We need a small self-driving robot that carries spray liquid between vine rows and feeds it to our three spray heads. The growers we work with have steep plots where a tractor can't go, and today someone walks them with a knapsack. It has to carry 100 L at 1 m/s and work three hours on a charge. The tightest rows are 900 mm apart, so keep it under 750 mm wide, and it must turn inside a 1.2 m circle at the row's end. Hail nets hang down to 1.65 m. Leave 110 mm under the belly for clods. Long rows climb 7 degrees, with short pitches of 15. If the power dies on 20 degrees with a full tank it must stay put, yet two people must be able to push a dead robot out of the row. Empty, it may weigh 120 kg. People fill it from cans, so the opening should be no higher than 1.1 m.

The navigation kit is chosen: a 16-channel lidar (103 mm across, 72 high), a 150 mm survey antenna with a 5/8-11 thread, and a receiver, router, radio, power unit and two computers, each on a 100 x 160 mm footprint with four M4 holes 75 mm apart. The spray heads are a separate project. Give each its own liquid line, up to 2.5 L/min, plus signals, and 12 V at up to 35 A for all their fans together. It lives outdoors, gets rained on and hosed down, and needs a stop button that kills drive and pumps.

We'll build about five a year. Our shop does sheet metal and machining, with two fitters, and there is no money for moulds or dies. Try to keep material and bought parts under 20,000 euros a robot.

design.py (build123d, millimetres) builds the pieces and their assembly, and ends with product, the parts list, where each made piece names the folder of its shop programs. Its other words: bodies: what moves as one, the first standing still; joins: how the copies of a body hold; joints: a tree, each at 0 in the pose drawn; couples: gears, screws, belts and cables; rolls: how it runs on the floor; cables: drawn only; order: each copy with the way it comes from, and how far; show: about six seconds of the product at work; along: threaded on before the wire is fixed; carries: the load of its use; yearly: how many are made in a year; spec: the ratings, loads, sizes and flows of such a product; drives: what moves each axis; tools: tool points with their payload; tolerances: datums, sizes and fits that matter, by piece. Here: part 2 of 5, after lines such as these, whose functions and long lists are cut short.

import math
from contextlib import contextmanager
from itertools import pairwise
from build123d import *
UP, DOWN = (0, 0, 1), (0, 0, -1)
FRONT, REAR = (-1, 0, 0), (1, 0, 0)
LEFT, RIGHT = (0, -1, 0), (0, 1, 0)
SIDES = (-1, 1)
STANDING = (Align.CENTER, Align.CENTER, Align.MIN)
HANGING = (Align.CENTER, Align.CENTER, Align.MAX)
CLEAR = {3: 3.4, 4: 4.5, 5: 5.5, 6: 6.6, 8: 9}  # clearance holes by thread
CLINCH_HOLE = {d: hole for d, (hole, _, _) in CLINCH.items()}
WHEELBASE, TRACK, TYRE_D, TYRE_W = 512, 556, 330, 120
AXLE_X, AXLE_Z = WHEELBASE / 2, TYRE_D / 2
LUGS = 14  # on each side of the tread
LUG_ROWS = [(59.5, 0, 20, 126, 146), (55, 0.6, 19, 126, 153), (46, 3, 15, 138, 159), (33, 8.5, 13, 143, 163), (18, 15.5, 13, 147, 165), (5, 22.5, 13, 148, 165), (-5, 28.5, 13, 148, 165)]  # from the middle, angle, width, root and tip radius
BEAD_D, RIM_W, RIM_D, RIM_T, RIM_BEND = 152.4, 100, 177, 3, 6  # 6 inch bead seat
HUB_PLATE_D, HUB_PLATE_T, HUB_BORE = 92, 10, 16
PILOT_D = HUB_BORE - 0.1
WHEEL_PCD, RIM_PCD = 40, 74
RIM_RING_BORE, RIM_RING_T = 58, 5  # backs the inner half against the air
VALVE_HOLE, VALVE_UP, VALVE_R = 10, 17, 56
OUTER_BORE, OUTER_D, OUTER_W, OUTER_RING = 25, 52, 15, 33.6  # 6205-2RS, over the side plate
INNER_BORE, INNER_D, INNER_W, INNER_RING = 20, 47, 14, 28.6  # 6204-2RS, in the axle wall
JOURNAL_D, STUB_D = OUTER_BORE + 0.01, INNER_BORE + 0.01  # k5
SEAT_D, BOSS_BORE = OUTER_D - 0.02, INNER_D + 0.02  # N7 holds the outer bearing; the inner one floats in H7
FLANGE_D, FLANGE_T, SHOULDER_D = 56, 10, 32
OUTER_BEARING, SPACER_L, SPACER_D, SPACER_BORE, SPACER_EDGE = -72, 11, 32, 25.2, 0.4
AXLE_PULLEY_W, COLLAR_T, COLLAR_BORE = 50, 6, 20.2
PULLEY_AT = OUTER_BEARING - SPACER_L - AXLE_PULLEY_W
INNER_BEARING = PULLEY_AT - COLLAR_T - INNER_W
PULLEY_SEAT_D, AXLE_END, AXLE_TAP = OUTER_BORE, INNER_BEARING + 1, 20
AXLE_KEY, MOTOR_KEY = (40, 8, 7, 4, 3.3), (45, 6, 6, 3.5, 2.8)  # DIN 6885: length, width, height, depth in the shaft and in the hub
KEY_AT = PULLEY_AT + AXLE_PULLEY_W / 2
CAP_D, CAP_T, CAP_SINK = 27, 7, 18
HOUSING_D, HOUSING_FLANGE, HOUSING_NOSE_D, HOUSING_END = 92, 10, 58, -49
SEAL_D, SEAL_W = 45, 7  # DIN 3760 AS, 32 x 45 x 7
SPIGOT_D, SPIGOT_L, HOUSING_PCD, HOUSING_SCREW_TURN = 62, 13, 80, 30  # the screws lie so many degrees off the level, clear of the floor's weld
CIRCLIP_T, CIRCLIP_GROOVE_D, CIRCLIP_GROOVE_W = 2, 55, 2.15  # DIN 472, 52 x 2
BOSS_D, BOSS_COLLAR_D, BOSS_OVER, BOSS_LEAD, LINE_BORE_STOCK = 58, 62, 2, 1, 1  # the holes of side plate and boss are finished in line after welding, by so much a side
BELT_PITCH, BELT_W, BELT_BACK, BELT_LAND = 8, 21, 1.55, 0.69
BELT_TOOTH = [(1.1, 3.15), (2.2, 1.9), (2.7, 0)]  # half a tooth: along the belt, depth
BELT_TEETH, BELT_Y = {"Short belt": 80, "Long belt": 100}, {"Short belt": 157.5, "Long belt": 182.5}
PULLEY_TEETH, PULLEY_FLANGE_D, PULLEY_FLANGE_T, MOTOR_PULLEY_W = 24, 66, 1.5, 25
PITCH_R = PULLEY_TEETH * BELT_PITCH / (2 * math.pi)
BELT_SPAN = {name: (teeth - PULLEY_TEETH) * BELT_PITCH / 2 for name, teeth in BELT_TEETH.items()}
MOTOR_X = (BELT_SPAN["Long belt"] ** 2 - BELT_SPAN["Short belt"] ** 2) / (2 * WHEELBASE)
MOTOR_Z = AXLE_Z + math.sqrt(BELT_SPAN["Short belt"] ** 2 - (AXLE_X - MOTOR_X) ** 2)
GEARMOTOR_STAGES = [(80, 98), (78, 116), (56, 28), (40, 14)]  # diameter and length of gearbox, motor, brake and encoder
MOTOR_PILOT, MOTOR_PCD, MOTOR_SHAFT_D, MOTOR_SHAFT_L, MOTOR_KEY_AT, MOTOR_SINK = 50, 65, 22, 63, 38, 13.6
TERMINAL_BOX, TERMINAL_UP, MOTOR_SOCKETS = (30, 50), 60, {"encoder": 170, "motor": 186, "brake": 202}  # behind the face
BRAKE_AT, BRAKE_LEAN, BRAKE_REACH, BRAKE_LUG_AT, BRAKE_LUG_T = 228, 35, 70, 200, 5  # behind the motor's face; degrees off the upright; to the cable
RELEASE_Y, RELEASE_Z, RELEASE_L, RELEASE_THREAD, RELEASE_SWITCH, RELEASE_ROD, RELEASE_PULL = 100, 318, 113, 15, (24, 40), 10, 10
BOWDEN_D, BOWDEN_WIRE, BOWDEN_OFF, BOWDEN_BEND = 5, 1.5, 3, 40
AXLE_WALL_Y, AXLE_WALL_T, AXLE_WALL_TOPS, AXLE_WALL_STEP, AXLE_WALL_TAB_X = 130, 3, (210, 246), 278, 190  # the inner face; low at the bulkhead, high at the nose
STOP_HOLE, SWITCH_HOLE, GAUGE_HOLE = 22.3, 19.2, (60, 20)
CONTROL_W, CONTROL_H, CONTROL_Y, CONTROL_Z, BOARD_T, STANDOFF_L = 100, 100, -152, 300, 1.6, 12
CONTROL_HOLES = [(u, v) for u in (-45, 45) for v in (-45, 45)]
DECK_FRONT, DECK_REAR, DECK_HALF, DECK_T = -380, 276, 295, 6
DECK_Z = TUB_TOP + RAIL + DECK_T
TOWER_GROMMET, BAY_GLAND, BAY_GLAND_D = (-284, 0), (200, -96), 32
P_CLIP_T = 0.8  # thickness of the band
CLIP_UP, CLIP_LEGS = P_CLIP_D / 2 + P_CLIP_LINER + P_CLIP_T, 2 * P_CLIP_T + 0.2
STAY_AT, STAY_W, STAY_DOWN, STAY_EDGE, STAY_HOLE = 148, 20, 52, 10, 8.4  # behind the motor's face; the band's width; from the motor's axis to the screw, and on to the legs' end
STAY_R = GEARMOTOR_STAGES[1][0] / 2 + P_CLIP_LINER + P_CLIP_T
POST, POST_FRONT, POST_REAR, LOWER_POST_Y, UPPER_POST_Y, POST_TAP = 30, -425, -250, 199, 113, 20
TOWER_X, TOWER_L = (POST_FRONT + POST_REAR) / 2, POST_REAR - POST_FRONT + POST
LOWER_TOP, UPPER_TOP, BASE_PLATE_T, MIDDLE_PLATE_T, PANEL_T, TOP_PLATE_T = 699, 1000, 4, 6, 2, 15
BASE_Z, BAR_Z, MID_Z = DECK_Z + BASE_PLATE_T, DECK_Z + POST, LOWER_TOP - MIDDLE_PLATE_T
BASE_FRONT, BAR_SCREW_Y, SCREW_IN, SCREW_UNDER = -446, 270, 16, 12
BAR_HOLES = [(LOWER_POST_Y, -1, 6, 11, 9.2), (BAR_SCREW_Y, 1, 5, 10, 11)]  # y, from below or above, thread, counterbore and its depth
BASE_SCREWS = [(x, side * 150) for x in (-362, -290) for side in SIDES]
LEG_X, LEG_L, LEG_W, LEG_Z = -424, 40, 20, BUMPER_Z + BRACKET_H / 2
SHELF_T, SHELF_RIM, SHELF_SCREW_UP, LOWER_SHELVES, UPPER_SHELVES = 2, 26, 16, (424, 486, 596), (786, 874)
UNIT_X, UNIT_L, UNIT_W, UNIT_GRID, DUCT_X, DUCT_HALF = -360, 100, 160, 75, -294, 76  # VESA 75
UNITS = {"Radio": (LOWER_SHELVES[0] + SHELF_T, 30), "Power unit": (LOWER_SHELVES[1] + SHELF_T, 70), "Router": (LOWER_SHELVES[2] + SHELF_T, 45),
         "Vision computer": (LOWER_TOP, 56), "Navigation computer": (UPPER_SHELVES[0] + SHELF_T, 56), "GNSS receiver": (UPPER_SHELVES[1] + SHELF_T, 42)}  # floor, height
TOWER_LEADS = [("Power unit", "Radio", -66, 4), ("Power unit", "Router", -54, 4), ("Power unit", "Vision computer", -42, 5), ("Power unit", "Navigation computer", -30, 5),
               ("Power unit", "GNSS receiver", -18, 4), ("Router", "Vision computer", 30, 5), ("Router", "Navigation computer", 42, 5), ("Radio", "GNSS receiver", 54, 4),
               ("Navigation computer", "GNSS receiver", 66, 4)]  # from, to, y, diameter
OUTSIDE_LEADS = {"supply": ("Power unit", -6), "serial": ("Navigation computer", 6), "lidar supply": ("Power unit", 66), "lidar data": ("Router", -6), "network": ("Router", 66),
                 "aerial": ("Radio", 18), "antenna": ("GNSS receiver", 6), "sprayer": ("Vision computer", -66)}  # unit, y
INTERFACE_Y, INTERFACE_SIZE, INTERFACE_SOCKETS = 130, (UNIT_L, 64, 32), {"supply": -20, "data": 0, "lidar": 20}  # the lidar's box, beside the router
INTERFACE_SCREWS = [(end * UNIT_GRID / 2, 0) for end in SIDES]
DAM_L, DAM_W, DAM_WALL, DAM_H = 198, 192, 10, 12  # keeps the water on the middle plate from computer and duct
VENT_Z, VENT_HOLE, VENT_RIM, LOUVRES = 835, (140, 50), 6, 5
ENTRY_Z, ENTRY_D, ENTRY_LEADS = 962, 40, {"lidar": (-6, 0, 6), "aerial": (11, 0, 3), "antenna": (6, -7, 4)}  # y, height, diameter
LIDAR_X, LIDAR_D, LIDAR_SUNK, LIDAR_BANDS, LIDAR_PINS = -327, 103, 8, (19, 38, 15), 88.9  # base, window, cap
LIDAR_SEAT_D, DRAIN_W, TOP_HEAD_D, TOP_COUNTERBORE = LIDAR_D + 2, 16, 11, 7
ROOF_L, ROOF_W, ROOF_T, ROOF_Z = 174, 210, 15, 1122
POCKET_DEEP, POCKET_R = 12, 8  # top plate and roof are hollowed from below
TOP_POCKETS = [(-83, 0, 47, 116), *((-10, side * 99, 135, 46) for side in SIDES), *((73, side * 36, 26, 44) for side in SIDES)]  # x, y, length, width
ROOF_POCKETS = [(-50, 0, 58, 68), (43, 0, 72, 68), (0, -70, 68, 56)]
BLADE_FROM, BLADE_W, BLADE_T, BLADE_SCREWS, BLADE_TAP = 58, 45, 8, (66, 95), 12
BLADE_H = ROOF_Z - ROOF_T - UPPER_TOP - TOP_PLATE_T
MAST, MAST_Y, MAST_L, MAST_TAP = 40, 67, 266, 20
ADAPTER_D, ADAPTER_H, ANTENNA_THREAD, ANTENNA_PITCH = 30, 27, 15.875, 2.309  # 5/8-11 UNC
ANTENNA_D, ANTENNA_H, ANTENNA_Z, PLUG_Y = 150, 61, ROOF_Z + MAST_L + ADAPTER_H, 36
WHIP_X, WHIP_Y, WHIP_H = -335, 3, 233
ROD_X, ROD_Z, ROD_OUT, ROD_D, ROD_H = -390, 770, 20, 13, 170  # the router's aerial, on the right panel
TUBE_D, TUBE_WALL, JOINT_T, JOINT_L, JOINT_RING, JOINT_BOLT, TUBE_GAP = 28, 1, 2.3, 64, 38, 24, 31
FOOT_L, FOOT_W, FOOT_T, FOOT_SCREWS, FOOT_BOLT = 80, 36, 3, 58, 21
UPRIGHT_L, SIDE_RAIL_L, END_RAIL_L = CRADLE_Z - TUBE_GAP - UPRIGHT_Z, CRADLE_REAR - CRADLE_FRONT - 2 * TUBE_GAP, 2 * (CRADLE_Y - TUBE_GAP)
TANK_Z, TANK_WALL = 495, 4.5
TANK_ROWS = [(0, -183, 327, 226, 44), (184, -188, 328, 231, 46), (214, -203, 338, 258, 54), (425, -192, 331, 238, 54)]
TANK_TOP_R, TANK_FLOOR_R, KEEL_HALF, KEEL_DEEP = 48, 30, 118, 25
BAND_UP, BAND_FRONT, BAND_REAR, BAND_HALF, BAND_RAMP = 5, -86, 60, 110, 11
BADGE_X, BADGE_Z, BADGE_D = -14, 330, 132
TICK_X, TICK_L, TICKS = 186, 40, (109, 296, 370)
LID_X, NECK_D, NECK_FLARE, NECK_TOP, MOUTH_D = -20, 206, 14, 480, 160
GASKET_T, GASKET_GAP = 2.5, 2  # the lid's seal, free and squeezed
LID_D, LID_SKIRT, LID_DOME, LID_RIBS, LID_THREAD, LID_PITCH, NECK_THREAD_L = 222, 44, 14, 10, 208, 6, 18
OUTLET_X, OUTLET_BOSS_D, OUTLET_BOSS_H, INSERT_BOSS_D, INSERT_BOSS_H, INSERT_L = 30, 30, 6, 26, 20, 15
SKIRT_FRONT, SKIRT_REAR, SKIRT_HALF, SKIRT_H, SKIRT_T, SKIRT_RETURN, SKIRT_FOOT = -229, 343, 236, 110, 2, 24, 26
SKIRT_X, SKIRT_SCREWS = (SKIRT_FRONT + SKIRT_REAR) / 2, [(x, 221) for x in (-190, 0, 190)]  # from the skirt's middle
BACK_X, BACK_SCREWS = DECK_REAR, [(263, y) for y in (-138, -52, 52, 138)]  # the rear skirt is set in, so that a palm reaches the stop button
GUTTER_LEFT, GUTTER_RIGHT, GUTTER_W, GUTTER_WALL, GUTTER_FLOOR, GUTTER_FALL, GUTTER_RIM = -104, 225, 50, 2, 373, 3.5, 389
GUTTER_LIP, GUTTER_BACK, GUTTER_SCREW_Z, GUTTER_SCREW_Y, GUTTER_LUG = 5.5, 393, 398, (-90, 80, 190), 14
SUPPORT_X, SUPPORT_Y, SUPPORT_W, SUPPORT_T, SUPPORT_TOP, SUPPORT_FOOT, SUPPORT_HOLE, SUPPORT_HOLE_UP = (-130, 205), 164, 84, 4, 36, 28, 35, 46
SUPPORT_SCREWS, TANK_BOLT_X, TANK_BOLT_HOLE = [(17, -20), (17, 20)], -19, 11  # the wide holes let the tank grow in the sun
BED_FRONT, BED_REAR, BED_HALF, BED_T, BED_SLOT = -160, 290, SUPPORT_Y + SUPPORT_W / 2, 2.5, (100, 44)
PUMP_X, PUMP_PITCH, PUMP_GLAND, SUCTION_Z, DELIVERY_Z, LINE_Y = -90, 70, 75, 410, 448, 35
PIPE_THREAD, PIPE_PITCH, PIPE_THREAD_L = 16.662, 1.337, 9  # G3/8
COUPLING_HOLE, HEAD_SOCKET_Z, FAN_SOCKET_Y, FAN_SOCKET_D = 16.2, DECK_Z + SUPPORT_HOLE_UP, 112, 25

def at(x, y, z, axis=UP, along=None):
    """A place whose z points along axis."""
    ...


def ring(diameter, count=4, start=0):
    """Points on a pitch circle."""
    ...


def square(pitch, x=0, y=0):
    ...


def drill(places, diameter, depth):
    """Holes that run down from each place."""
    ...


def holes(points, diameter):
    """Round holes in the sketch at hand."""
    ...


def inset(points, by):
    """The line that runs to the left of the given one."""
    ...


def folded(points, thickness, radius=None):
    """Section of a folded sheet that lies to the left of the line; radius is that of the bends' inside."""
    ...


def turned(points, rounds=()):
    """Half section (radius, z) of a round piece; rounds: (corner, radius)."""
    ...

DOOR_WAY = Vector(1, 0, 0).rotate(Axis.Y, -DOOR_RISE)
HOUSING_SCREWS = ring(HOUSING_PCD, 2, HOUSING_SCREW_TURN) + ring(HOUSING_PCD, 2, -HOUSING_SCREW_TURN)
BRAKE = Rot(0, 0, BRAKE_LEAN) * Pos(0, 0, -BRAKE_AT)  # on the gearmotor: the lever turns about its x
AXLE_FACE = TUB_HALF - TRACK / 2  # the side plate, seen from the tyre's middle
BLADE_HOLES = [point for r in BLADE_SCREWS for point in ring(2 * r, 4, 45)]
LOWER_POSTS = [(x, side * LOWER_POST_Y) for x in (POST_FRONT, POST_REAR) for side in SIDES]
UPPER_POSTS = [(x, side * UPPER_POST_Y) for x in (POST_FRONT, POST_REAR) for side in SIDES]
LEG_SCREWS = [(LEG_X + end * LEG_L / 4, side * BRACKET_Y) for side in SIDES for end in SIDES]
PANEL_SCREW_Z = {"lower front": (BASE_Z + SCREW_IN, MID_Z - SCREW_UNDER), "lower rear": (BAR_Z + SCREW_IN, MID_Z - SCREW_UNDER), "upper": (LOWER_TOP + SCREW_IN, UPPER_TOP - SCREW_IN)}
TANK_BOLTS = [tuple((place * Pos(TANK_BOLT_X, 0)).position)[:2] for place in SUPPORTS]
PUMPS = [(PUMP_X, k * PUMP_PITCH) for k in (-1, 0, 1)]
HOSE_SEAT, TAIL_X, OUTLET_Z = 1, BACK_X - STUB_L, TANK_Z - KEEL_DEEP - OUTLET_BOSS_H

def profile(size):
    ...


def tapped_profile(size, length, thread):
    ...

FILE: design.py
def make_control_board():
    with BuildPart() as board:
        with BuildSketch():
            Rectangle(CONTROL_W, CONTROL_H)
            holes(CONTROL_HOLES, 3.2)
        extrude(amount=BOARD_T)
    return board.part


# Wheel and axle: z runs outward from the tyre's middle

def air_space(wall=0):
    """Section of the room in the tyre."""
    bead, foot, bulge, shoulder = BEAD_D / 2 + wall, RIM_W / 2 - 12 - wall, TYRE_W / 2 - 7 - wall, 37 - wall
    with BuildSketch(Plane.XZ) as section:
        with BuildLine():
            Polyline((bead + 7, -foot), (bead, -foot), (bead, foot), (bead + 7, foot))
            for side in SIDES:
                ThreePointArc((bead + 7, side * foot), (112, side * bulge), (141 - wall, side * shoulder))
            ThreePointArc((141 - wall, shoulder), (146 - wall, 0), (141 - wall, -shoulder))
        make_face()
    return section.sketch


def lug(side):
    with BuildPart() as bar:
        outlines = []
        for z, angle, width, root, tip in LUG_ROWS:
            top = math.sqrt(tip**2 - width**2 / 4)
            corners = ((root, -width / 2 - 3), (top, -width / 2), (top, width / 2), (root, width / 2 + 3))
            outlines.append(Rot(0, 0, angle + (side < 0) * 180 / LUGS) * Wire.make_polygon([(r, y, side * z) for r, y in corners]))
        add(Solid.make_loft(outlines))
        Cylinder(TYRE_D / 2, TYRE_W + 2, rotation=(0, 0, 180), mode=Mode.INTERSECT)
    return bar.part


def make_tyre():
    bead, half = BEAD_D / 2, TYRE_W / 2
    with BuildPart() as tyre:
        with BuildSketch(Plane.XZ):
            with BuildLine():
                Line((bead, RIM_BEND - RIM_W / 2), (bead, RIM_W / 2 - RIM_BEND))
                RadiusArc((bead, RIM_W / 2 - RIM_BEND), (bead + RIM_BEND, RIM_W / 2), RIM_BEND)
                Polyline((bead + RIM_BEND, RIM_W / 2), (RIM_D / 2 + 1, RIM_W / 2), (RIM_D / 2 + 2, half - 5))
                ThreePointArc((RIM_D / 2 + 2, half - 5), (110, half - 0.5), (128, half - 1.5))  # sidewall
                Polyline((128, half - 1.5), (129, half), (131, half), (132, half - 3))  # kerb rib
                ThreePointArc((132, half - 3), (141.5, 50), (147, 39))
                ThreePointArc((147, 39), (153, 0), (147, -39))
                mirror(edges().filter_by(lambda e: e.bounding_box().min.Y > 0), about=Plane.XZ)
            make_face()
        revolve(axis=Axis.Z)
        revolve(air_space(), axis=Axis.Z, mode=Mode.SUBTRACT)
        with PolarLocations(0, LUGS):
            add([lug(side) for side in SIDES])
    return tyre.part


def make_inner_tube():
    with BuildPart() as tube:
        revolve(air_space(), axis=Axis.Z)
        with Locations((VALVE_R, 0, VALVE_UP)):  # bent valve
            Cylinder(4, 24, rotation=(0, 90, 0), align=STANDING)
            Sphere(4.5)
            Cylinder(3.8, 30, align=STANDING)
        revolve(air_space(1.5), axis=Axis.Z, mode=Mode.SUBTRACT)
    return tube.part


RIM_LINE = [(HUB_BORE / 2 + 0.1, 0), (BEAD_D / 2, 0), (BEAD_D / 2, RIM_W / 2), (RIM_D / 2, RIM_W / 2)]


def make_inner_rim_half():
    with BuildPart() as rim:
        revolve(Plane.XZ * folded(RIM_LINE, RIM_T, RIM_BEND), axis=Axis.Z)
        drill([(x, y, RIM_T) for x, y in ring(WHEEL_PCD)], CLEAR[8], RIM_T)
        drill([(x, y, RIM_T) for x, y in ring(RIM_PCD, 4, 45)], CLEAR[5], RIM_T)
    return rim.part


def make_outer_rim_half():
    with BuildPart() as rim:
        add(make_inner_rim_half())
        drill([at(BEAD_D / 2 + 1, 0, VALVE_UP, REAR)], VALVE_HOLE, 8)
    return rim.part


def make_rim_ring():
    with BuildPart() as backing:
        with BuildSketch():
            Circle(HUB_PLATE_D / 2)
            holes([(0, 0)], RIM_RING_BORE)
            holes(ring(RIM_PCD, 4, 45), CLEAR[5])
        extrude(amount=RIM_RING_T)
    return backing.part


def make_hub_plate():
    with BuildPart() as plate:
        Cylinder(HUB_PLATE_D / 2, HUB_PLATE_T, align=STANDING)
        drill([(0, 0, HUB_PLATE_T)], HUB_BORE, HUB_PLATE_T)
        chamfer(plate.edges().filter_by(GeomType.CIRCLE), 0.8)
        drill([(x, y, HUB_PLATE_T) for x, y in ring(WHEEL_PCD)], CLEAR[8], HUB_PLATE_T)
        drill([(x, y, HUB_PLATE_T) for x, y in ring(RIM_PCD, 4, 45)], 5, HUB_PLATE_T)
    return plate.part


def stepped(steps, lead=0.8):
    """Outline (radius, z) of a shaft from steps of (diameter, from, to); every outer corner has a lead-in."""
    points = []
    for k, (diameter, start, end) in enumerate(steps):
        r = diameter / 2
        rise = r - steps[k - 1][0] / 2 if k else r
        points += [(r - lead, start), (r, start + lead)] if rise > lead else [(r, start + lead * (rise > 0))]
        points += [(r, end - lead), (r - lead, end)] if k == len(steps) - 1 or steps[k + 1][0] < diameter else [(r, end)]
    return points


AXLE_LINE = stepped([(STUB_D, AXLE_END, PULLEY_AT + 1), (PULLEY_SEAT_D - 0.02, PULLEY_AT + 1, OUTER_BEARING - 2), (JOURNAL_D, OUTER_BEARING - 2, OUTER_BEARING + OUTER_W),
                     (SHOULDER_D, OUTER_BEARING + OUTER_W, -RIM_T - FLANGE_T), (FLANGE_D, -RIM_T - FLANGE_T, -RIM_T), (PILOT_D, -RIM_T, RIM_T + HUB_PLATE_T + 1)])


def keyway(diameter, z, key):
    """The outline of a keyway to DIN 6885 on its floor, toward +x."""
    length, width, _, deep, _ = key
    with BuildSketch(Plane.YZ.offset(diameter / 2 - deep)) as slot:
        with Locations((0, z)):
            SlotOverall(length, width, rotation=90)
    return slot.sketch


def make_axle():
    with BuildPart() as axle:
        revolve(turned([(0, AXLE_END), *AXLE_LINE, (0, AXLE_LINE[-1][1])]), axis=Axis.Z)
        drill([(x, y, -RIM_T) for x, y in ring(WHEEL_PCD)], 8, FLANGE_T)
        drill([at(0, 0, AXLE_END, DOWN)], 8, AXLE_TAP)
        drill([at(0, 0, AXLE_END, DOWN)], 6.8, AXLE_TAP + 4)
        extrude(keyway(PULLEY_SEAT_D, KEY_AT, AXLE_KEY), amount=PULLEY_SEAT_D, mode=Mode.SUBTRACT)
    return axle.part


HOUSING_LINE = stepped([(SPIGOT_D - 0.06, AXLE_FACE - SPIGOT_L, AXLE_FACE), (HOUSING_D, AXLE_FACE, AXLE_FACE + HOUSING_FLANGE), (HOUSING_NOSE_D, AXLE_FACE + HOUSING_FLANGE, HOUSING_END)])
HOUSING_BORE = [(SEAT_D / 2 + 0.8, AXLE_FACE - SPIGOT_L), (SEAT_D / 2, AXLE_FACE - SPIGOT_L + 0.8), (SEAT_D / 2, OUTER_BEARING + OUTER_W), (SEAL_D / 2, OUTER_BEARING + OUTER_W),
                (SEAL_D / 2, HOUSING_END - 0.8), (SEAL_D / 2 + 0.3, HOUSING_END)]
CIRCLIP_AT = OUTER_BEARING - 0.15 - CIRCLIP_GROOVE_W


def make_bearing_housing():
    # Its spigot's hole in the side plate lets the pulley and the inner bearing through
    with BuildPart() as housing:
        revolve(turned(HOUSING_LINE + HOUSING_BORE[::-1]), axis=Axis.Z)
        drill([(0, 0, CIRCLIP_AT + CIRCLIP_GROOVE_W)], CIRCLIP_GROOVE_D, CIRCLIP_GROOVE_W)
        drill([(x, y, AXLE_FACE + HOUSING_FLANGE) for x, y in HOUSING_SCREWS], CLEAR[6], HOUSING_FLANGE)
    return housing.part


BOSS_FROM, BOSS_SEAT, BOSS_TO = INNER_BEARING - BOSS_OVER, AXLE_WALL_Y + AXLE_WALL_T - TRACK / 2, INNER_BEARING + INNER_W + BOSS_OVER
BOSS_LINE = stepped([(BOSS_D, BOSS_FROM, BOSS_SEAT), (BOSS_COLLAR_D, BOSS_SEAT, BOSS_TO)], 0.5)


def make_bearing_boss():
    # Welded into the axle wall
    r = BOSS_BORE / 2
    with BuildPart() as boss:
        revolve(turned([*BOSS_LINE, (r + BOSS_LEAD, BOSS_TO), (r, BOSS_TO - BOSS_LEAD), (r, BOSS_FROM)]), axis=Axis.Z)
    return boss.part


def make_shaft_seal():
    # z = 0 is the side of the mud, with the dust lip
    r, outer, w = SHOULDER_D / 2, SEAL_D / 2, SEAL_W
    case = [(outer - 0.3, 0), (outer, 0.7), (outer, w - 0.7), (outer - 0.3, w), (outer - 1.3, w), (outer - 1.3, 2)]
    lips = [(r + 2, 2), (r + 2.4, w - 1), (r + 1.5, w - 0.4), (r, w - 2), (r + 1.2, 1.5), (r, 0.7), (r, 0.3), (r + 1.5, 0)]
    with BuildPart() as seal:
        revolve(turned(case + lips), axis=Axis.Z)
    return seal.part


def make_bearing_spacer():
    with BuildPart() as spacer:
        Cylinder(SPACER_D / 2, SPACER_L, align=STANDING)
        drill([(0, 0, SPACER_L)], SPACER_BORE, SPACER_L)
        chamfer(spacer.edges().filter_by(GeomType.CIRCLE), SPACER_EDGE)
    return spacer.part


COLLAR_LINE = stepped([(CAP_D, -COLLAR_T, -COLLAR_T / 2), (SPACER_D, -COLLAR_T / 2, 0)], SPACER_EDGE)


def make_thrust_collar():
    # Between the pulley and the inner bearing's inner ring
    with BuildPart() as collar:
        revolve(turned([*COLLAR_LINE, (COLLAR_BORE / 2, 0), (COLLAR_BORE / 2, -COLLAR_T)]), axis=Axis.Z)
    return collar.part


def make_axle_cap():
    with BuildPart() as cap:
        Cylinder(CAP_D / 2, CAP_T, align=HANGING)
        chamfer(cap.edges().group_by(Axis.Z)[-1], 0.8)
        CounterSinkHole(CLEAR[8] / 2, CAP_SINK / 2, counter_sink_angle=90)
    return cap.part


# Belt drive

BELT_AXLE = {"Short belt": AXLE_X, "Long belt": -AXLE_X}  # on the right side
BELT_TILT = {name: math.atan((MOTOR_Z - AXLE_Z) / (MOTOR_X - x)) for name, x in BELT_AXLE.items()}


def on_belt(s, span, out):
    """The point that lies s along the belt from the top of its first pulley, and so far outside its pitch line."""
    wrap = math.pi * PITCH_R
    half, s = divmod(s, span + wrap)
    angle, sign = min(s, wrap) / PITCH_R, -1 if half % 2 else 1
    return sign * (max(s - wrap, 0) - span / 2 - (PITCH_R + out) * math.sin(angle)), sign * (PITCH_R + out) * math.cos(angle)


def make_belt(name):
    span, first = BELT_SPAN[name], -BELT_TILT[name] * PITCH_R
    tooth = [*((-u, depth) for u, depth in BELT_TOOTH[::-1]), *BELT_TOOTH]
    with BuildPart() as belt:
        with BuildSketch():
            SlotCenterToCenter(span, 2 * (PITCH_R + BELT_BACK))
            Polygon(*(on_belt(first + k * BELT_PITCH + u, span, -BELT_LAND - depth) for k in range(BELT_TEETH[name]) for u, depth in tooth), align=None, mode=Mode.SUBTRACT)
        extrude(amount=BELT_W / 2, both=True)
    return belt.part


def pulley_teeth():
    with BuildSketch() as section:
        Circle(PITCH_R - BELT_LAND)
        with PolarLocations(PITCH_R - BELT_LAND, PULLEY_TEETH):
            SlotOverall(7, 5.6, mode=Mode.SUBTRACT)
    return section.sketch


def keyed_bore(diameter, key):
    """Its keyway points to +x."""
    _, width, _, _, deep = key
    with BuildSketch() as bore:
        Circle(diameter / 2)
        Rectangle(diameter / 2 + deep, width, align=(Align.MIN, Align.CENTER))
    return bore.sketch


def make_axle_pulley():
    """It has no flanges, so that it slides into the belt's loop with its axle."""
    with BuildPart() as wheel:
        extrude(pulley_teeth(), amount=AXLE_PULLEY_W)
        extrude(keyed_bore(PULLEY_SEAT_D, AXLE_KEY), amount=AXLE_PULLEY_W, mode=Mode.SUBTRACT)
    return wheel.part


def make_motor_pulley():
    """Its flanges guide the belt."""
    with BuildPart() as wheel:
        extrude(pulley_teeth(), amount=MOTOR_PULLEY_W / 2, both=True)
        with Locations(*[(0, 0, side * (MOTOR_PULLEY_W - PULLEY_FLANGE_T) / 2) for side in SIDES]):
            Cylinder(PULLEY_FLANGE_D / 2, PULLEY_FLANGE_T)
        extrude(keyed_bore(MOTOR_SHAFT_D, MOTOR_KEY), amount=MOTOR_PULLEY_W, both=True, mode=Mode.SUBTRACT)
        drill([at(PITCH_R, 0, 0, REAR)], 4, PITCH_R - MOTOR_SHAFT_D / 2)
    return wheel.part


def make_key(size):
    length, width, height, _, _ = size
    with BuildPart() as key:
        with BuildSketch():
            SlotOverall(length, width)
        extrude(amount=height)
    return key.part


def make_gearmotor():
    """Its face lies on z = 0, and its terminal box toward +y."""
    with BuildPart() as motor:
        z = 0
        for diameter, length in GEARMOTOR_STAGES:
            with Locations((0, 0, z)):
                Cylinder(diameter / 2, length, align=HANGING)
            z -= length
        Cylinder(MOTOR_PILOT / 2, 3, align=STANDING)
        with Locations(at(0, 0, -MOTOR_SOCKETS["motor"], RIGHT, REAR)):
            Box(*TERMINAL_BOX, TERMINAL_UP - 4, align=STANDING)
        with Locations(*[at(0, TERMINAL_UP, -back, RIGHT, REAR) for back in MOTOR_SOCKETS.values()]):
            Box(14, 12, 4, align=HANGING)
        lug = BRAKE * Pos(0, 0, BRAKE_AT - BRAKE_LUG_AT)  # the Bowden cable's sheath bears on it
        with Locations(lug):
            Box(12, BRAKE_REACH + 6, BRAKE_LUG_T, align=(Align.CENTER, Align.MIN, Align.MAX))
        drill([lug * Pos(0, BRAKE_REACH)], BOWDEN_WIRE + 0.5, BRAKE_LUG_T)
        drill([BRAKE * at(side * GEARMOTOR_STAGES[2][0] / 2, 0, 0, (side, 0, 0)) for side in SIDES], 4.1, 5)
        drill(ring(MOTOR_PCD, 4, 45), 6, 12)
        drill([(0, 0, 3)], MOTOR_SHAFT_D + 0.1, 43)
    return motor.part


def make_motor_clip_band():
    """Its wide hole lets the motor lie where the belts are tight."""
    with BuildPart() as band:
        with BuildSketch():
            Circle(STAY_R)
            with Locations((-STAY_R, 0), (CLIP_LEGS - P_CLIP_T - STAY_R, 0)):
                Rectangle(P_CLIP_T, STAY_DOWN + STAY_EDGE, align=(Align.MIN, Align.MAX))
            Circle(STAY_R - P_CLIP_T, mode=Mode.SUBTRACT)
        extrude(amount=STAY_W / 2, both=True)
        drill([at(-STAY_R, -STAY_DOWN, 0, FRONT)], STAY_HOLE, CLIP_LEGS)
    return band.part


def make_motor_clip_liner():
    """The band squeezes it onto the motor."""
    with BuildPart() as liner:
        Cylinder(STAY_R - P_CLIP_T, STAY_W + 2)
        Cylinder(GEARMOTOR_STAGES[1][0] / 2 - 0.3, STAY_W + 2, mode=Mode.SUBTRACT)
    return liner.part


def make_gearmotor_shaft():
    with BuildPart() as shaft:
        revolve(turned([(0, -39.9), *stepped([(MOTOR_SHAFT_D - 0.02, -39.9, MOTOR_SHAFT_L)]), (0, MOTOR_SHAFT_L)]), axis=Axis.Z)
        extrude(keyway(MOTOR_SHAFT_D, MOTOR_KEY_AT, MOTOR_KEY), amount=MOTOR_SHAFT_D, mode=Mode.SUBTRACT)
    return shaft.part


def make_brake_lever():
    """The brake's hand release: a yoke on two pins. Pulled toward the gearbox it lifts the armature, and the brake's springs bring it back."""
    r = GEARMOTOR_STAGES[2][0] / 2
    with BuildPart() as lever:
        with BuildSketch():
            Circle(r + 4.5)
            Circle(r + 1.5, mode=Mode.SUBTRACT)
            with Locations((0, -4)):
                Rectangle(3 * r, 2 * r, align=(Align.CENTER, Align.MAX), mode=Mode.SUBTRACT)
        extrude(amount=4, both=True)
        with Locations((0, r + 2)):
            Box(10, BRAKE_REACH + 4 - r, 3, align=(Align.CENTER, Align.MIN, Align.CENTER))
        with Locations(*[at(side * (r - 4.9), 0, 0, (side, 0, 0)) for side in SIDES]):
            Cylinder(2, 8, align=STANDING)
        drill([(0, BRAKE_REACH, 1.5)], BOWDEN_WIRE, 3)
    return lever.part


def make_release_barrel():
    """z = 0 is the bulkhead's face. The thick part holds the contact."""
    with BuildPart() as barrel:
        Cylinder(9.5, RELEASE_THREAD, align=HANGING)
        Cylinder(RELEASE_SWITCH[0] / 2, RELEASE_SWITCH[1], align=STANDING)
        Cylinder(RELEASE_ROD / 2 + 3, RELEASE_L, align=STANDING)
        drill([(0, 0, RELEASE_L)], RELEASE_ROD + 0.1, RELEASE_L - 1)
        drill([(side * BOWDEN_OFF, 0, 1) for side in SIDES], BOWDEN_WIRE + 0.5, RELEASE_THREAD + 1)
    return barrel.part

def make_release_knob():
    r = RELEASE_ROD / 2
    with BuildPart() as knob:
        revolve(turned([(0, 2), (r, 2), (r, RELEASE_L), (8, RELEASE_L), (8, RELEASE_L + 8), (14, RELEASE_L + 10), (14, RELEASE_L + 18), (0, RELEASE_L + 18)], [(6, 3)]), axis=Axis.Z)
    return knob.part


# Tower

def make_leg():
    """Closed 20 x 40 profile with two screw ports."""
    with BuildPart() as leg:
        extrude(leg_section(), amount=DECK_Z - LEG_Z)
        drill([place for end in SIDES for place in (at(end * LEG_L / 4, 0, 0, DOWN), at(end * LEG_L / 4, 0, DECK_Z - LEG_Z))], 5, POST_TAP)
    return leg.part


def leg_section():
    with BuildSketch() as section:
        RectangleRounded(LEG_L, LEG_W, 1.5)
        RectangleRounded(10, LEG_W - 4, 1.5, mode=Mode.SUBTRACT)
        with Locations(*[(end * 12.5, side * 6.25) for end in SIDES for side in SIDES]):
            RectangleRounded(11, 3.5, 1, mode=Mode.SUBTRACT)
        holes([(end * LEG_L / 4, 0) for end in SIDES], 4.2)
    return section.sketch


def make_cross_bar():
    with BuildPart() as bar:
        extrude(Plane.XZ * profile(POST), amount=DECK_HALF, both=True)
        for y, way, thread, head, seat in BAR_HOLES:
            places = [at(0, side * y, way * POST / 2, (0, 0, way)) for side in SIDES]
            drill(places, CLEAR[thread], POST)
            drill(places, head, seat)
    return bar.part


def make_lower_front_post():
    return tapped_profile(POST, MID_Z - BASE_Z, 6)


def make_lower_rear_post():
    return tapped_profile(POST, MID_Z - BAR_Z, 6)


def make_upper_post():
    return tapped_profile(POST, UPPER_TOP - LOWER_TOP, 6)


def duct():
    # The cables run up behind the units
    with BuildSketch() as way:
        with Locations((DUCT_X, 0)):
            RectangleRounded(46, 2 * DUCT_HALF, 6, align=(Align.MIN, Align.CENTER))
    return way.sketch


def make_base_plate():
    with BuildPart() as plate:
        with BuildSketch():
            with Locations((BASE_FRONT, 0)):
                RectangleRounded(POST_REAR - POST / 2 - 0.5 - BASE_FRONT, 2 * (LOWER_POST_Y + POST / 2 + PANEL_T), 2, align=(Align.MIN, Align.CENTER))
            with Locations((TOWER_GROMMET[0] + 20, 0)):
                SlotOverall(82, 42, mode=Mode.SUBTRACT)
            holes(LOWER_POSTS[:2], CLEAR[6])
            holes(LEG_SCREWS + BASE_SCREWS, CLEAR[5])
            with Locations((-408, 0)):  # air inlet under the overhang
                with GridLocations(0, 14, 1, 11):
                    SlotOverall(40, 5, mode=Mode.SUBTRACT)
        extrude(amount=BASE_PLATE_T)
    return plate.part


def make_middle_plate():
    """It carries the upper storey between the lower posts, and covers the lower panels' top edges."""
    with BuildPart() as plate:
        with BuildSketch():
            with Locations((TOWER_X, 0)):
                RectangleRounded(TOWER_L + 2 * PANEL_T, 2 * (LOWER_POST_Y + PANEL_T) + POST, 2)
            add(duct(), mode=Mode.SUBTRACT)
            holes(LOWER_POSTS + UPPER_POSTS, CLEAR[6])
            holes(square(UNIT_GRID, UNIT_X), CLEAR[4])
        extrude(amount=MIDDLE_PLATE_T)
    return plate.part


def make_tower_dam():
    with BuildPart() as dam:
        with BuildSketch():
            RectangleRounded(DAM_L, DAM_W, DAM_WALL + 2)
            RectangleRounded(DAM_L - 2 * DAM_WALL, DAM_W - 2 * DAM_WALL, 2, mode=Mode.SUBTRACT)
        extrude(amount=DAM_H)
    return dam.part


def shelf(post_y, screws=()):
    half = post_y - POST / 2
    with BuildPart() as tray:
        extrude(Plane.YZ.offset(TOWER_X) * folded([(-half, SHELF_RIM), (-half, 0), (half, 0), (half, SHELF_RIM)], SHELF_T), amount=TOWER_L / 2 - 2, both=True)
        extrude(duct(), amount=SHELF_T, mode=Mode.SUBTRACT)
        drill([(x, y, SHELF_T) for x, y in [*square(UNIT_GRID, UNIT_X), *screws]], CLEAR[4], SHELF_T)
        drill([at(x, half, SHELF_SCREW_UP, RIGHT) for x in (POST_FRONT, POST_REAR)], CLEAR[5], 2 * half)
    return tray.part


def make_lower_shelf():
    return shelf(LOWER_POST_Y, [(UNIT_X + u, INTERFACE_Y + v) for u, v in INTERFACE_SCREWS])


def make_upper_shelf():
    return shelf(UPPER_POST_Y)


def end_panel(post_y, bottom, top, screws):
    with BuildSketch() as outline:
        with Locations((0, bottom)):
            RectangleRounded(2 * (post_y + POST / 2 + PANEL_T), top - bottom, 1, align=(Align.CENTER, Align.MIN))
        holes([(side * post_y, z) for side in SIDES for z in screws], CLEAR[5])
    return outline.sketch


def make_lower_front_panel():
    with BuildPart() as panel:
        extrude(end_panel(LOWER_POST_Y, BASE_Z, MID_Z - 0.5, PANEL_SCREW_Z["lower front"]), amount=PANEL_T)
    return panel.part


def make_lower_rear_panel():
    with BuildPart() as panel:
        extrude(end_panel(LOWER_POST_Y, BAR_Z, MID_Z - 0.5, PANEL_SCREW_Z["lower rear"]), amount=PANEL_T)
    return panel.part


def make_upper_front_panel():
    with BuildPart() as panel:
        extrude(end_panel(UPPER_POST_Y, LOWER_TOP + 0.5, UPPER_TOP, PANEL_SCREW_Z["upper"]), amount=PANEL_T)
    return panel.part


def make_upper_rear_panel():
    with BuildPart() as panel:
        with BuildSketch():
            add(end_panel(UPPER_POST_Y, LOWER_TOP + 0.5, UPPER_TOP, PANEL_SCREW_Z["upper"]))
            holes([(0, ENTRY_Z)], ENTRY_D + 0.4)
            with Locations((0, VENT_Z)):
                RectangleRounded(*VENT_HOLE, 1, mode=Mode.SUBTRACT)
        extrude(amount=PANEL_T)
    return panel.part


def make_vent():
    length, height = (size - 0.6 for size in VENT_HOLE)
    with BuildPart() as vent:
        Box(length + 2 * VENT_RIM, height + 2 * VENT_RIM, 6, align=STANDING)
        Box(length, height, 8, align=HANGING)
        with Locations((0, 0, -PANEL_T)):  # snap catches
            Box(40, height + 1.6, 2, align=HANGING)
        Box(length - 4, height - 4, 20, mode=Mode.SUBTRACT)
        with GridLocations(0, (height - 6) / LOUVRES, 1, LOUVRES):
            Box(length - 2, 1.5, 13, rotation=(45, 0, 0))
    return vent.part


def make_lower_side_panel():
    front, rear, notch = POST_FRONT - POST / 2, POST_REAR + POST / 2, POST_REAR - POST / 2 - 0.5
    with BuildPart() as panel:
        with BuildSketch() as outline:
            Polygon((front, BASE_Z), (notch, BASE_Z), (notch, BAR_Z + 0.5), (rear, BAR_Z + 0.5), (rear, MID_Z - 0.5), (front, MID_Z - 0.5), align=None)
            fillet(outline.vertices(), 1)
            holes([*((POST_FRONT, z) for z in PANEL_SCREW_Z["lower front"]), *((POST_REAR, z) for z in PANEL_SCREW_Z["lower rear"])], CLEAR[5])
        extrude(amount=PANEL_T)
    return panel.part


def make_upper_side_panel():
    with BuildPart() as panel:
        with BuildSketch():
            with Locations((TOWER_X, LOWER_TOP + 0.5)):
                RectangleRounded(TOWER_L, UPPER_TOP - LOWER_TOP - 0.5, 1, align=(Align.CENTER, Align.MIN))
            holes([(x, z) for x in (POST_FRONT, POST_REAR) for z in PANEL_SCREW_Z["upper"]], CLEAR[5])
        extrude(amount=PANEL_T)
    return panel.part


def make_upper_right_panel():
    with BuildPart() as panel:
        add(make_upper_side_panel())
        drill([(ROD_X, ROD_Z, PANEL_T)], 10.5, PANEL_T)
    return panel.part


def pockets(fields):
    with BuildSketch() as outlines:
        for x, y, length, width in fields:
            with Locations((x, y)):
                RectangleRounded(length, width, POCKET_R)
    return outlines.sketch


def make_top_plate():
    """It covers the upper panels' top edges. Its origin lies under the lidar."""
    middle = TOWER_X - LIDAR_X
    with BuildPart() as plate:
        with BuildSketch():
            with Locations((middle, 0)):
                RectangleRounded(TOWER_L + 2 * PANEL_T, 2 * (UPPER_POST_Y + PANEL_T) + POST, 2)
        extrude(amount=TOP_PLATE_T)
        with BuildSketch(Plane.XY.offset(TOP_PLATE_T)):  # the lidar's seat, and the way out for its cable and the rain
            Circle(LIDAR_SEAT_D / 2)
            Rectangle(TOWER_L, DRAIN_W, align=(Align.MIN, Align.CENTER))
        extrude(amount=-LIDAR_SUNK, mode=Mode.SUBTRACT)
        extrude(pockets(TOP_POCKETS), amount=POCKET_DEEP, mode=Mode.SUBTRACT)
        posts = [(x - LIDAR_X, y, TOP_PLATE_T) for x, y in UPPER_POSTS]
        drill(posts, CLEAR[6], TOP_PLATE_T)
        drill(posts, TOP_HEAD_D, TOP_COUNTERBORE)
        drill([(0, 0, TOP_PLATE_T)], CLEAR[6], TOP_PLATE_T)
        drill([(0, side * LIDAR_PINS / 2, TOP_PLATE_T) for side in SIDES], 4, TOP_PLATE_T)
        drill([(x, y, TOP_PLATE_T) for x, y in BLADE_HOLES], CLEAR[4], TOP_PLATE_T)
    return plate.part


def make_roof_post():
    """A blade that stands edge-on to the lidar."""
    with BuildPart() as post:
        with Locations((BLADE_FROM, 0)):
            Box(BLADE_W, BLADE_T, BLADE_H, align=(Align.MIN, Align.CENTER, Align.MIN))
        ends = [at(r, 0, z, way) for r in BLADE_SCREWS for z, way in ((0, DOWN), (BLADE_H, UP))]
        drill(ends, 4, BLADE_TAP)
        drill(ends, 3.3, BLADE_TAP + 3)
    return post.part


def make_roof():
    with BuildPart() as roof:
        with BuildSketch():
            RectangleRounded(ROOF_L, ROOF_W, 3)
            holes(BLADE_HOLES, CLEAR[4])
            holes([(0, MAST_Y)], CLEAR[8])
            holes([(WHIP_X - LIDAR_X, WHIP_Y)], 10)
        extrude(amount=ROOF_T)
        extrude(pockets(ROOF_POCKETS), amount=POCKET_DEEP, mode=Mode.SUBTRACT)
    return roof.part


def mast_section():
    with BuildSketch() as section:
        RectangleRounded(MAST, MAST, 2)
        with PolarLocations(0, 4):
            Polygon((7, -5.5), (MAST / 2 - 2, 3.5 - MAST / 2), (MAST / 2 - 2, MAST / 2 - 3.5), (7, 5.5), align=None, mode=Mode.SUBTRACT)
        Circle(3.4, mode=Mode.SUBTRACT)
    return section.sketch


def make_mast():
    with BuildPart() as mast:
        extrude(mast_section(), amount=MAST_L)
        drill([at(0, 0, 0, DOWN), at(0, 0, MAST_L)], 8, MAST_TAP)
    return mast.part


ADAPTER_STUD, ADAPTER_SPIGOT = 16, 18


def make_antenna_adapter():
    """M8 into the mast and 5/8-11 UNC into the antenna, each with a relief."""
    r, top = ANTENNA_THREAD / 2, ADAPTER_H + ADAPTER_SPIGOT
    with BuildPart() as adapter:
        revolve(turned([(0, -ADAPTER_STUD), (3, -ADAPTER_STUD), (4, 1 - ADAPTER_STUD), (4, -3), (3, -3), (3, 0), *stepped([(ADAPTER_D, 0, ADAPTER_H)]),
                        (6.25, ADAPTER_H), (6.25, ADAPTER_H + 5), (r, ADAPTER_H + 5), (r, top - 1.6), (r - 1.6, top), (0, top)]), axis=Axis.Z)
    return adapter.part


def make_antenna():
    r = ANTENNA_D / 2
    with BuildPart() as antenna:
        with BuildSketch(Plane.XZ):
            with BuildLine():
                Polyline((0, 0), (28, 0), (31, 2), (46, 21), (r - 8, 24), (r - 1, 29), (r, 34), (r - 1.5, 34), (r - 1.5, 36), (r - 0.5, 36), (r - 3, 41))
                ThreePointArc((r - 3, 41), (38, ANTENNA_H - 5.3), (0, ANTENNA_H))
                Line((0, ANTENNA_H), (0, 0))
            make_face()
        revolve(axis=Axis.Z)
        with Locations((0, PLUG_Y, -6)):  # TNC plug
            Cylinder(7, 26, align=STANDING)
        drill([at(0, 0, 0, DOWN)], ANTENNA_THREAD, ADAPTER_SPIGOT + 3)
    return antenna.part


def make_dust_cap():
    with BuildPart() as cap:
        Cylinder(8, 16)
        fillet(cap.edges().filter_by(GeomType.CIRCLE), 4)
        drill([at(0, 0, -8, DOWN)], 11, 10)
    return cap.part


def make_whip_base():
    with BuildPart() as base:
        revolve(turned([(0, -22), (3.5, -22), (3.5, -12), (5, -12), (5, 0), (8, 0), (8, 4), (6, 6), (6, 22), (4.5, 24), (4.5, 66), (0, 66)]), axis=Axis.Z)
    return base.part


def make_whip():
    with BuildPart() as whip:
        with Locations((0, 0, 66)):
            Cylinder(9, WHIP_H - 66, align=STANDING)
        fillet(whip.edges().filter_by(GeomType.CIRCLE), 3)
    return whip.part


def make_router_aerial():
    """z = 0 is the panel's face, and the rod points to +x."""
    with BuildPart() as aerial:
        revolve(turned([(0, -10), (5, -10), (5, 0), (8, 0), (8, 4), (5, 5), (5, ROD_OUT), (0, ROD_OUT)]), axis=Axis.Z)
        with Locations(at(-8, 0, ROD_OUT, REAR)):
            Cylinder(ROD_D / 2, ROD_H + 8, align=STANDING)
        fillet(aerial.edges().filter_by(GeomType.CIRCLE).group_by(Axis.X)[-1], 4)
    return aerial.part


def make_lidar_interface():
    # Joins the lidar's one cable to its supply and to the network
    length, _, height = INTERFACE_SIZE
    with BuildPart() as box:
        Box(*INTERFACE_SIZE, align=STANDING)
        fillet(box.edges().filter_by(Axis.Z), 5)
        with Locations(*[(length / 2, y, height / 2) for y in INTERFACE_SOCKETS.values()]):
            Box(8, 10, 10, align=(Align.MIN, Align.CENTER, Align.CENTER))
        drill([at(x, y, 0, DOWN) for x, y in INTERFACE_SCREWS], 4, 10)
    return box.part


def make_lidar_base():
    with BuildPart() as base:
        Cylinder(LIDAR_D / 2, LIDAR_BANDS[0], align=STANDING)
        chamfer(base.edges().group_by(Axis.Z)[0], 1)
        with Locations((LIDAR_D / 2 - 2, 0, 9)):  # the cable's gland
            Cylinder(6, 12, rotation=(0, 90, 0), align=STANDING)
        drill([at(0, 0, 0, DOWN)], 6.35, 8)
        drill([at(0, side * LIDAR_PINS / 2, 0, DOWN) for side in SIDES], 4.1, 5.5)
        drill([(0, 0, LIDAR_BANDS[0])], 12.1, 9)
    return base.part


def make_lidar_window():
    with BuildPart() as window:
        with BuildSketch(Plane.XY.offset(LIDAR_BANDS[0])):
            Circle(LIDAR_D / 2 - 1)
            Circle(LIDAR_D / 2 - 3, mode=Mode.SUBTRACT)
        extrude(amount=LIDAR_BANDS[1])
    return window.part


def make_lidar_cap():
    with BuildPart() as cap:
        with Locations((0, 0, sum(LIDAR_BANDS[:2]))):
            Cylinder(LIDAR_D / 2, LIDAR_BANDS[2], align=STANDING)
        fillet(cap.edges().group_by(Axis.Z)[-1], 2)
    return cap.part


def make_lidar_rotor():
    with BuildPart() as rotor:
        with Locations((0, 0, LIDAR_BANDS[0] + 1)):
            Cylinder(44, LIDAR_BANDS[1] - 2, align=STANDING)
            Cylinder(6, 9.9, align=HANGING)
        with Locations((-44, 0, LIDAR_BANDS[0] + 4)):
            Box(20, 90, 40, align=STANDING, mode=Mode.SUBTRACT)
        drill([at(-34, side * 14, LIDAR_BANDS[0] + 20, FRONT) for side in SIDES], 24, 6)  # emitter's and receiver's lenses
    return rotor.part


def make_unit(name):
    # A bought box of the tower: fins on top, four M4 holes below, sockets toward the duct
    height = UNITS[name][1]
    lanes = [y for *ends, y, _ in TOWER_LEADS if name in ends] + [y for unit, y in OUTSIDE_LEADS.values() if unit == name]
    with BuildPart() as unit:
        Box(UNIT_L, UNIT_W, height, align=STANDING)
        fillet(unit.edges().filter_by(Axis.Z), 5)
        if height > 50:
            with Locations((0, 0, height)):
                with GridLocations(0, 12, 1, 12):
                    Box(UNIT_L, 7, 10, align=HANGING, mode=Mode.SUBTRACT)
        with Locations(*[(UNIT_L / 2, y, height / 2) for y in lanes]):
            Box(8, 10, 10, align=(Align.MIN, Align.CENTER, Align.CENTER))
        drill([at(x, y, 0, DOWN) for x, y in square(UNIT_GRID)], 4, 10)
    return unit.part


# Cradle

def tube(length):
    with BuildPart() as pipe:
        with BuildSketch():
            Circle(TUBE_D / 2)
            Circle(TUBE_D / 2 - TUBE_WALL, mode=Mode.SUBTRACT)
        extrude(amount=length)
    return pipe.part


def make_upright():
    return tube(UPRIGHT_L)


def make_side_rail():
    return tube(SIDE_RAIL_L)


def make_end_rail():
    return tube(END_RAIL_L)


def clamp_socket(bolt, reach):
    """Slit socket from z = 0 up, with a screw across the slit, its head toward -y."""
    with BuildPart() as socket:
        Cylinder(TUBE_D / 2 + JOINT_T, reach, align=STANDING)
        drill([(0, 0, reach)], TUBE_D, reach - bolt - TUBE_GAP + JOINT_BOLT)
        Box(TUBE_D + 10, 1, reach, align=STANDING, mode=Mode.SUBTRACT)
        drill([at(0, -20, bolt, LEFT)], 14, 10)
        drill([at(0, -20, bolt, LEFT)], CLEAR[6], 20)
        drill([at(0, 20, bolt, RIGHT)], 6, 20)
    return socket.part


def make_tee_joint():
    """The rail runs along x, and the socket points along z."""
    with BuildPart() as tee:
        add(clamp_socket(JOINT_BOLT, JOINT_L))
        Cylinder(TUBE_D / 2 + JOINT_T + 0.2, JOINT_RING, rotation=(0, 90, 0))
        Cylinder(TUBE_D / 2, JOINT_RING, rotation=(0, 90, 0), mode=Mode.SUBTRACT)
        Box(JOINT_RING, 1, JOINT_L, align=STANDING, mode=Mode.SUBTRACT)
    return tee.part


CORNER_SOCKETS = [at(0, 0, 0, REAR, DOWN), at(0, 0, 0, RIGHT, UP)]


def make_corner_joint():
    """Two sockets, along x and y, on a ring that takes a pole."""
    with BuildPart() as corner:
        with Locations(*CORNER_SOCKETS):
            add(clamp_socket(JOINT_BOLT, JOINT_L))
        Cylinder(TUBE_D / 2 + JOINT_T + 0.2, JOINT_RING)
        Cylinder(TUBE_D / 2, JOINT_RING, mode=Mode.SUBTRACT)
    return corner.part


def make_tube_foot():
    with BuildPart() as foot:
        add(clamp_socket(FOOT_BOLT, JOINT_L))
        with BuildSketch():
            SlotOverall(FOOT_L, FOOT_W)
            holes([(end * FOOT_SCREWS / 2, 0) for end in SIDES], CLEAR[5])
        extrude(amount=FOOT_T)
    return foot.part


# Tank, a sprayer maker's stock size: z = 0 is its floor beside the keel

def tank_loft(rows, wall):
    with BuildPart() as solid:
        for z, front, rear, half, r in rows:
            with BuildSketch(Plane(((front + rear) / 2, 0, z))):
                RectangleRounded(rear - front - 2 * wall, 2 * (half - wall), r - wall)
        loft(ruled=True)
    return solid.part


def tank_side(z):
    """Half width of the wall at that height."""
    low, high = next((a, b) for a, b in pairwise(TANK_ROWS) if z <= b[0])
    return low[3] + (high[3] - low[3]) * (z - low[0]) / (high[0] - low[0])


def tank_band(plane, start, end, foot, crown, wall):
    """A raised band from start to end along the plane's normal. It runs over the top, has ramps for edges, and fades out at the shoulder; foot, crown: the walls' places there."""
    low, high = TANK_ROWS[2][0] + 8, TANK_ROWS[3][0]
    with BuildPart() as band:
        for along, rise in ((start - BAND_RAMP, -1), (start, BAND_UP), (end, BAND_UP), (end + BAND_RAMP, -1)):
            with BuildSketch(plane.offset(along + math.copysign(wall / 4, (start + end) / 2 - along))) as section:
                Polygon((foot[0] + wall + 2, low), (foot[1] - wall - 2, low), (crown[1] + rise - wall, high + rise - wall), (crown[0] - rise + wall, high + rise - wall), align=None)
                fillet(section.vertices().group_by(Axis.Y)[-1], TANK_TOP_R + rise - wall)
        loft(ruled=True)
    return band.part


def tank_skin(wall=0):
    """The tank's outside as a solid, or with a wall, the room inside."""
    floor, waist, shoulder, top = TANK_ROWS
    with BuildPart() as body:
        add(tank_loft([(wall, *floor[1:]), (waist[0] + 0.4 * wall, *waist[1:]), (shoulder[0] + 0.35 * wall, *shoulder[1:]), (top[0] - wall, *top[1:])], wall))
        fillet(body.edges().group_by(Axis.Z)[-1], TANK_TOP_R - wall)
        fillet(body.edges().group_by(Axis.Z)[0], TANK_FLOOR_R - wall)
    with BuildPart() as keel:
        add(tank_loft([(wall - KEEL_DEEP, floor[1] + 6, floor[2] - 4, KEEL_HALF - KEEL_DEEP + 0.6 * wall, 20), (TANK_FLOOR_R + 6, floor[1] + 0.5, floor[2] - 0.5, KEEL_HALF + TANK_FLOOR_R + 6 - 0.4 * wall, 20)], wall))
        fillet(keel.edges().group_by(Axis.Z)[0], 14 - wall)
    with BuildPart() as skin:
        add([body.part, keel.part])
        add(tank_band(Plane.YZ, BAND_FRONT, BAND_REAR, (-shoulder[3], shoulder[3]), (-top[3], top[3]), wall))
        add(tank_band(Plane.XZ, -BAND_HALF, BAND_HALF, (shoulder[1], LID_X), (top[1], LID_X), wall))
        with Locations((LID_X, 0)):
            r, flare = NECK_D / 2 - wall, top[0] + NECK_FLARE - 0.4 * wall
            add(revolve(turned([(0, flare - 24), (r + 24, flare - 24), (r, flare), (r, NECK_TOP - wall), (0, NECK_TOP - wall)], [(3, 7 - wall)]), axis=Axis.Z, mode=Mode.PRIVATE))
        lean = Vector(0, top[0] - shoulder[0], shoulder[3] - top[3] - BAND_UP - 2).normalized()
        for side in SIDES:  # a round field is sunk into the band
            with Locations(at(BADGE_X, side * (tank_side(BADGE_Z) - 1.6 - wall), BADGE_Z, (0, side * lean.Y, lean.Z))):
                Cone(BADGE_D / 2 - 6 + 0.3 * wall, BADGE_D / 2 + 11 + 0.3 * wall, 10, align=STANDING, mode=Mode.SUBTRACT)
        if not wall:
            with Locations(*[(TICK_X, -tank_side(z), z) for z in TICKS]):  # level marks
                Box(TICK_L, 1.2, 3, mode=Mode.SUBTRACT)
    return skin.part


def make_tank():
    with BuildPart() as tank:
        add(tank_skin())
        add(tank_skin(TANK_WALL), mode=Mode.SUBTRACT)
        with Locations((LID_X, 0, NECK_TOP)):  # the threaded ring for the lid
            Cylinder(LID_THREAD / 2, NECK_THREAD_L, align=HANGING)
        drill([(LID_X, 0, NECK_TOP)], MOUTH_D, NECK_THREAD_L)
        with Locations(*[(x, y, 1) for x, y in TANK_BOLTS]):  # blind M8 inserts
            Cylinder(INSERT_BOSS_D / 2, INSERT_BOSS_H, align=STANDING)
        drill([at(x, y, 0, DOWN) for x, y in TANK_BOLTS], 8, INSERT_L)
        with Locations((OUTLET_X, -LINE_Y, OUTLET_Z - TANK_Z)):  # the G3/8 outlet stands 6 mm below the keel's floor
            Cylinder(OUTLET_BOSS_D / 2, OUTLET_BOSS_H + 1, align=STANDING)
        drill([at(OUTLET_X, -LINE_Y, OUTLET_Z - TANK_Z, DOWN)], PIPE_THREAD, OUTLET_BOSS_H + TANK_WALL)
    return tank.part


def make_lid():
    """z = 0 is the lower end of the neck's thread."""
    r, low = LID_D / 2 - 2, -12
    high = low + LID_SKIRT
    with BuildPart() as lid:
        with BuildSketch(Plane.XZ):
            with BuildLine():
                Polyline((0, high + LID_DOME - 5), (LID_THREAD / 2 - 8, high - 5), (LID_THREAD / 2 - 8, NECK_THREAD_L + GASKET_GAP), (LID_THREAD / 2, NECK_THREAD_L + GASKET_GAP),
                         (LID_THREAD / 2, low), (r + 1, low), (r + 1, low + 3), (r, low + 3),
                         (r - 0.5, high - 7), (r + 1, high - 7), (r + 1, high - 4), (r - 4, high))
                ThreePointArc((r - 4, high), (55, high + LID_DOME - 3.6), (12, high + LID_DOME))
                Polyline((12, high + LID_DOME), (10, high + LID_DOME - 3), (0, high + LID_DOME - 3), (0, high + LID_DOME - 5))
            make_face()
        revolve(axis=Axis.Z)
        with Locations((0, 0, low + 1)):
            with PolarLocations(r, LID_RIBS, 26):  # grip ribs
                Box(4, 4, LID_SKIRT - 7, align=STANDING)
        drill([(0, 0, high + LID_DOME)], 3, 10)  # vent
    return lid.part


def make_strainer():
    r = MOUTH_D / 2 - 1
    with BuildPart() as basket:
        revolve(turned([(0, -130), (r - 14, -130), (r, 0), (r + 8, 0), (r + 8, 2), (r - 1.5, 2), (r - 15.5, -128.5), (0, -128.5)]), axis=Axis.Z)
        drill([(x, y, -128) for x, y in [(0, 0), *ring(50, 6), *ring(95, 10)]], 16, 3)  # mesh windows
    return basket.part


# Pump bay

def make_tank_support():
    height = TANK_Z - BED_T - DECK_Z
    with BuildPart() as support:
        extrude(Plane.XZ * folded([(-SUPPORT_TOP, height - SUPPORT_T), (0, height - SUPPORT_T), (0, 0), (SUPPORT_FOOT, 0)], SUPPORT_T), amount=SUPPORT_W / 2, both=True)
        drill([at(SUPPORT_T, 0, SUPPORT_HOLE_UP, REAR)], SUPPORT_HOLE, SUPPORT_T)
        drill([(x, y, SUPPORT_T) for x, y in SUPPORT_SCREWS], CLEAR[5], SUPPORT_T)
        drill([(TANK_BOLT_X, 0, height)], TANK_BOLT_HOLE, SUPPORT_T)
    return support.part


BED_LINE = [(BED_HALF, 0), (KEEL_HALF, 0), (KEEL_HALF - KEEL_DEEP, -KEEL_DEEP), (KEEL_DEEP - KEEL_HALF, -KEEL_DEEP), (-KEEL_HALF, 0), (-BED_HALF, 0)]


def make_tank_bed():
    # Carries the tank's floor and keel over their area
    with BuildPart() as bed:
        extrude(Plane.YZ.offset(BED_FRONT) * folded(BED_LINE, BED_T), amount=BED_REAR - BED_FRONT)
        drill(TANK_BOLTS, TANK_BOLT_HOLE, BED_T)
        with BuildSketch(Plane.XY.offset(-KEEL_DEEP)):  # passes the outlet with its hose
            with Locations((OUTLET_X - BED_SLOT[1] / 2, -LINE_Y)):
                RectangleRounded(*BED_SLOT, 15, align=(Align.MIN, Align.CENTER))
        extrude(amount=-BED_T, mode=Mode.SUBTRACT)
    return bed.part


def make_side_skirt():
    face, half = SKIRT_HALF - SKIRT_T, SKIRT_REAR - SKIRT_X - 3 * SKIRT_T
    with BuildPart() as sheet:
        extrude(Plane.YZ * folded([(face - SKIRT_FOOT, 0), (face, 0), (face, SKIRT_H)], SKIRT_T), amount=half, both=True)
        drill([(x, y, SKIRT_T) for x, y in SKIRT_SCREWS], CLINCH_HOLE[5], SKIRT_T)
    return sheet.part


def make_skirt_corner():
    with BuildPart() as angle:
        extrude(folded([(0, -SKIRT_RETURN), (0, 0), (-SKIRT_RETURN, 0)], SKIRT_T), amount=SKIRT_H)
    return angle.part


def make_rear_skirt():
    # Carries what the operator handles: valve, filter, and the couplings and sockets of the spray heads
    under_bed = [(y, TANK_Z - DECK_Z + z) for y, z in inset(BED_LINE, BED_T + 1)]
    with BuildPart() as sheet:
        extrude(Plane.XZ * folded([(-SKIRT_RETURN, 0), (0, 0), (0, SKIRT_H)], SKIRT_T), amount=BED_HALF, both=True)
        with BuildSketch(Plane.YZ):
            Polygon(*under_bed[::-1], (BED_HALF, SKIRT_H), (-BED_HALF, SKIRT_H), align=None)
        extrude(amount=-SKIRT_T, mode=Mode.SUBTRACT)
        drill([(x - BACK_X, y, SKIRT_T) for x, y in BACK_SCREWS], CLEAR[4], SKIRT_T)
        drill([at(0, y, z - DECK_Z, REAR) for y, z in [*((y, DELIVERY_Z) for _, y in PUMPS), *((side * LINE_Y, SUCTION_Z) for side in SIDES)]], COUPLING_HOLE, SKIRT_T)
        drill([at(0, y, GUTTER_SCREW_Z - DECK_Z, REAR) for y in GUTTER_SCREW_Y], CLINCH_HOLE[4], SKIRT_T)
        drill([at(0, SUPPORT_Y, HEAD_SOCKET_Z - DECK_Z, REAR)], SWITCH_HOLE, SKIRT_T)
        drill([at(0, FAN_SOCKET_Y, HEAD_SOCKET_Z - DECK_Z, REAR)], FAN_SOCKET_D + 0.2, SKIRT_T)
    return sheet.part


def gutter_form(wall=0):
    """The gutter's outside, or with a wall its inside. Its floor rises toward the rear, to let the battery door pass."""
    floor, left = GUTTER_FLOOR + wall, GUTTER_LEFT + wall
    with BuildPart() as form:
        with BuildSketch(Plane.YZ.offset(wall)):
            Polygon((left, floor), (GUTTER_RIGHT, floor - GUTTER_FALL), (GUTTER_RIGHT, GUTTER_RIM), (left, GUTTER_RIM), align=None)
        extrude(amount=GUTTER_W - 2 * wall)
        split(bisect_by=Plane((GUTTER_W, 0, GUTTER_RIM - GUTTER_LIP), z_dir=DOOR_WAY.cross(Vector(RIGHT))).offset(wall))
    return form.part
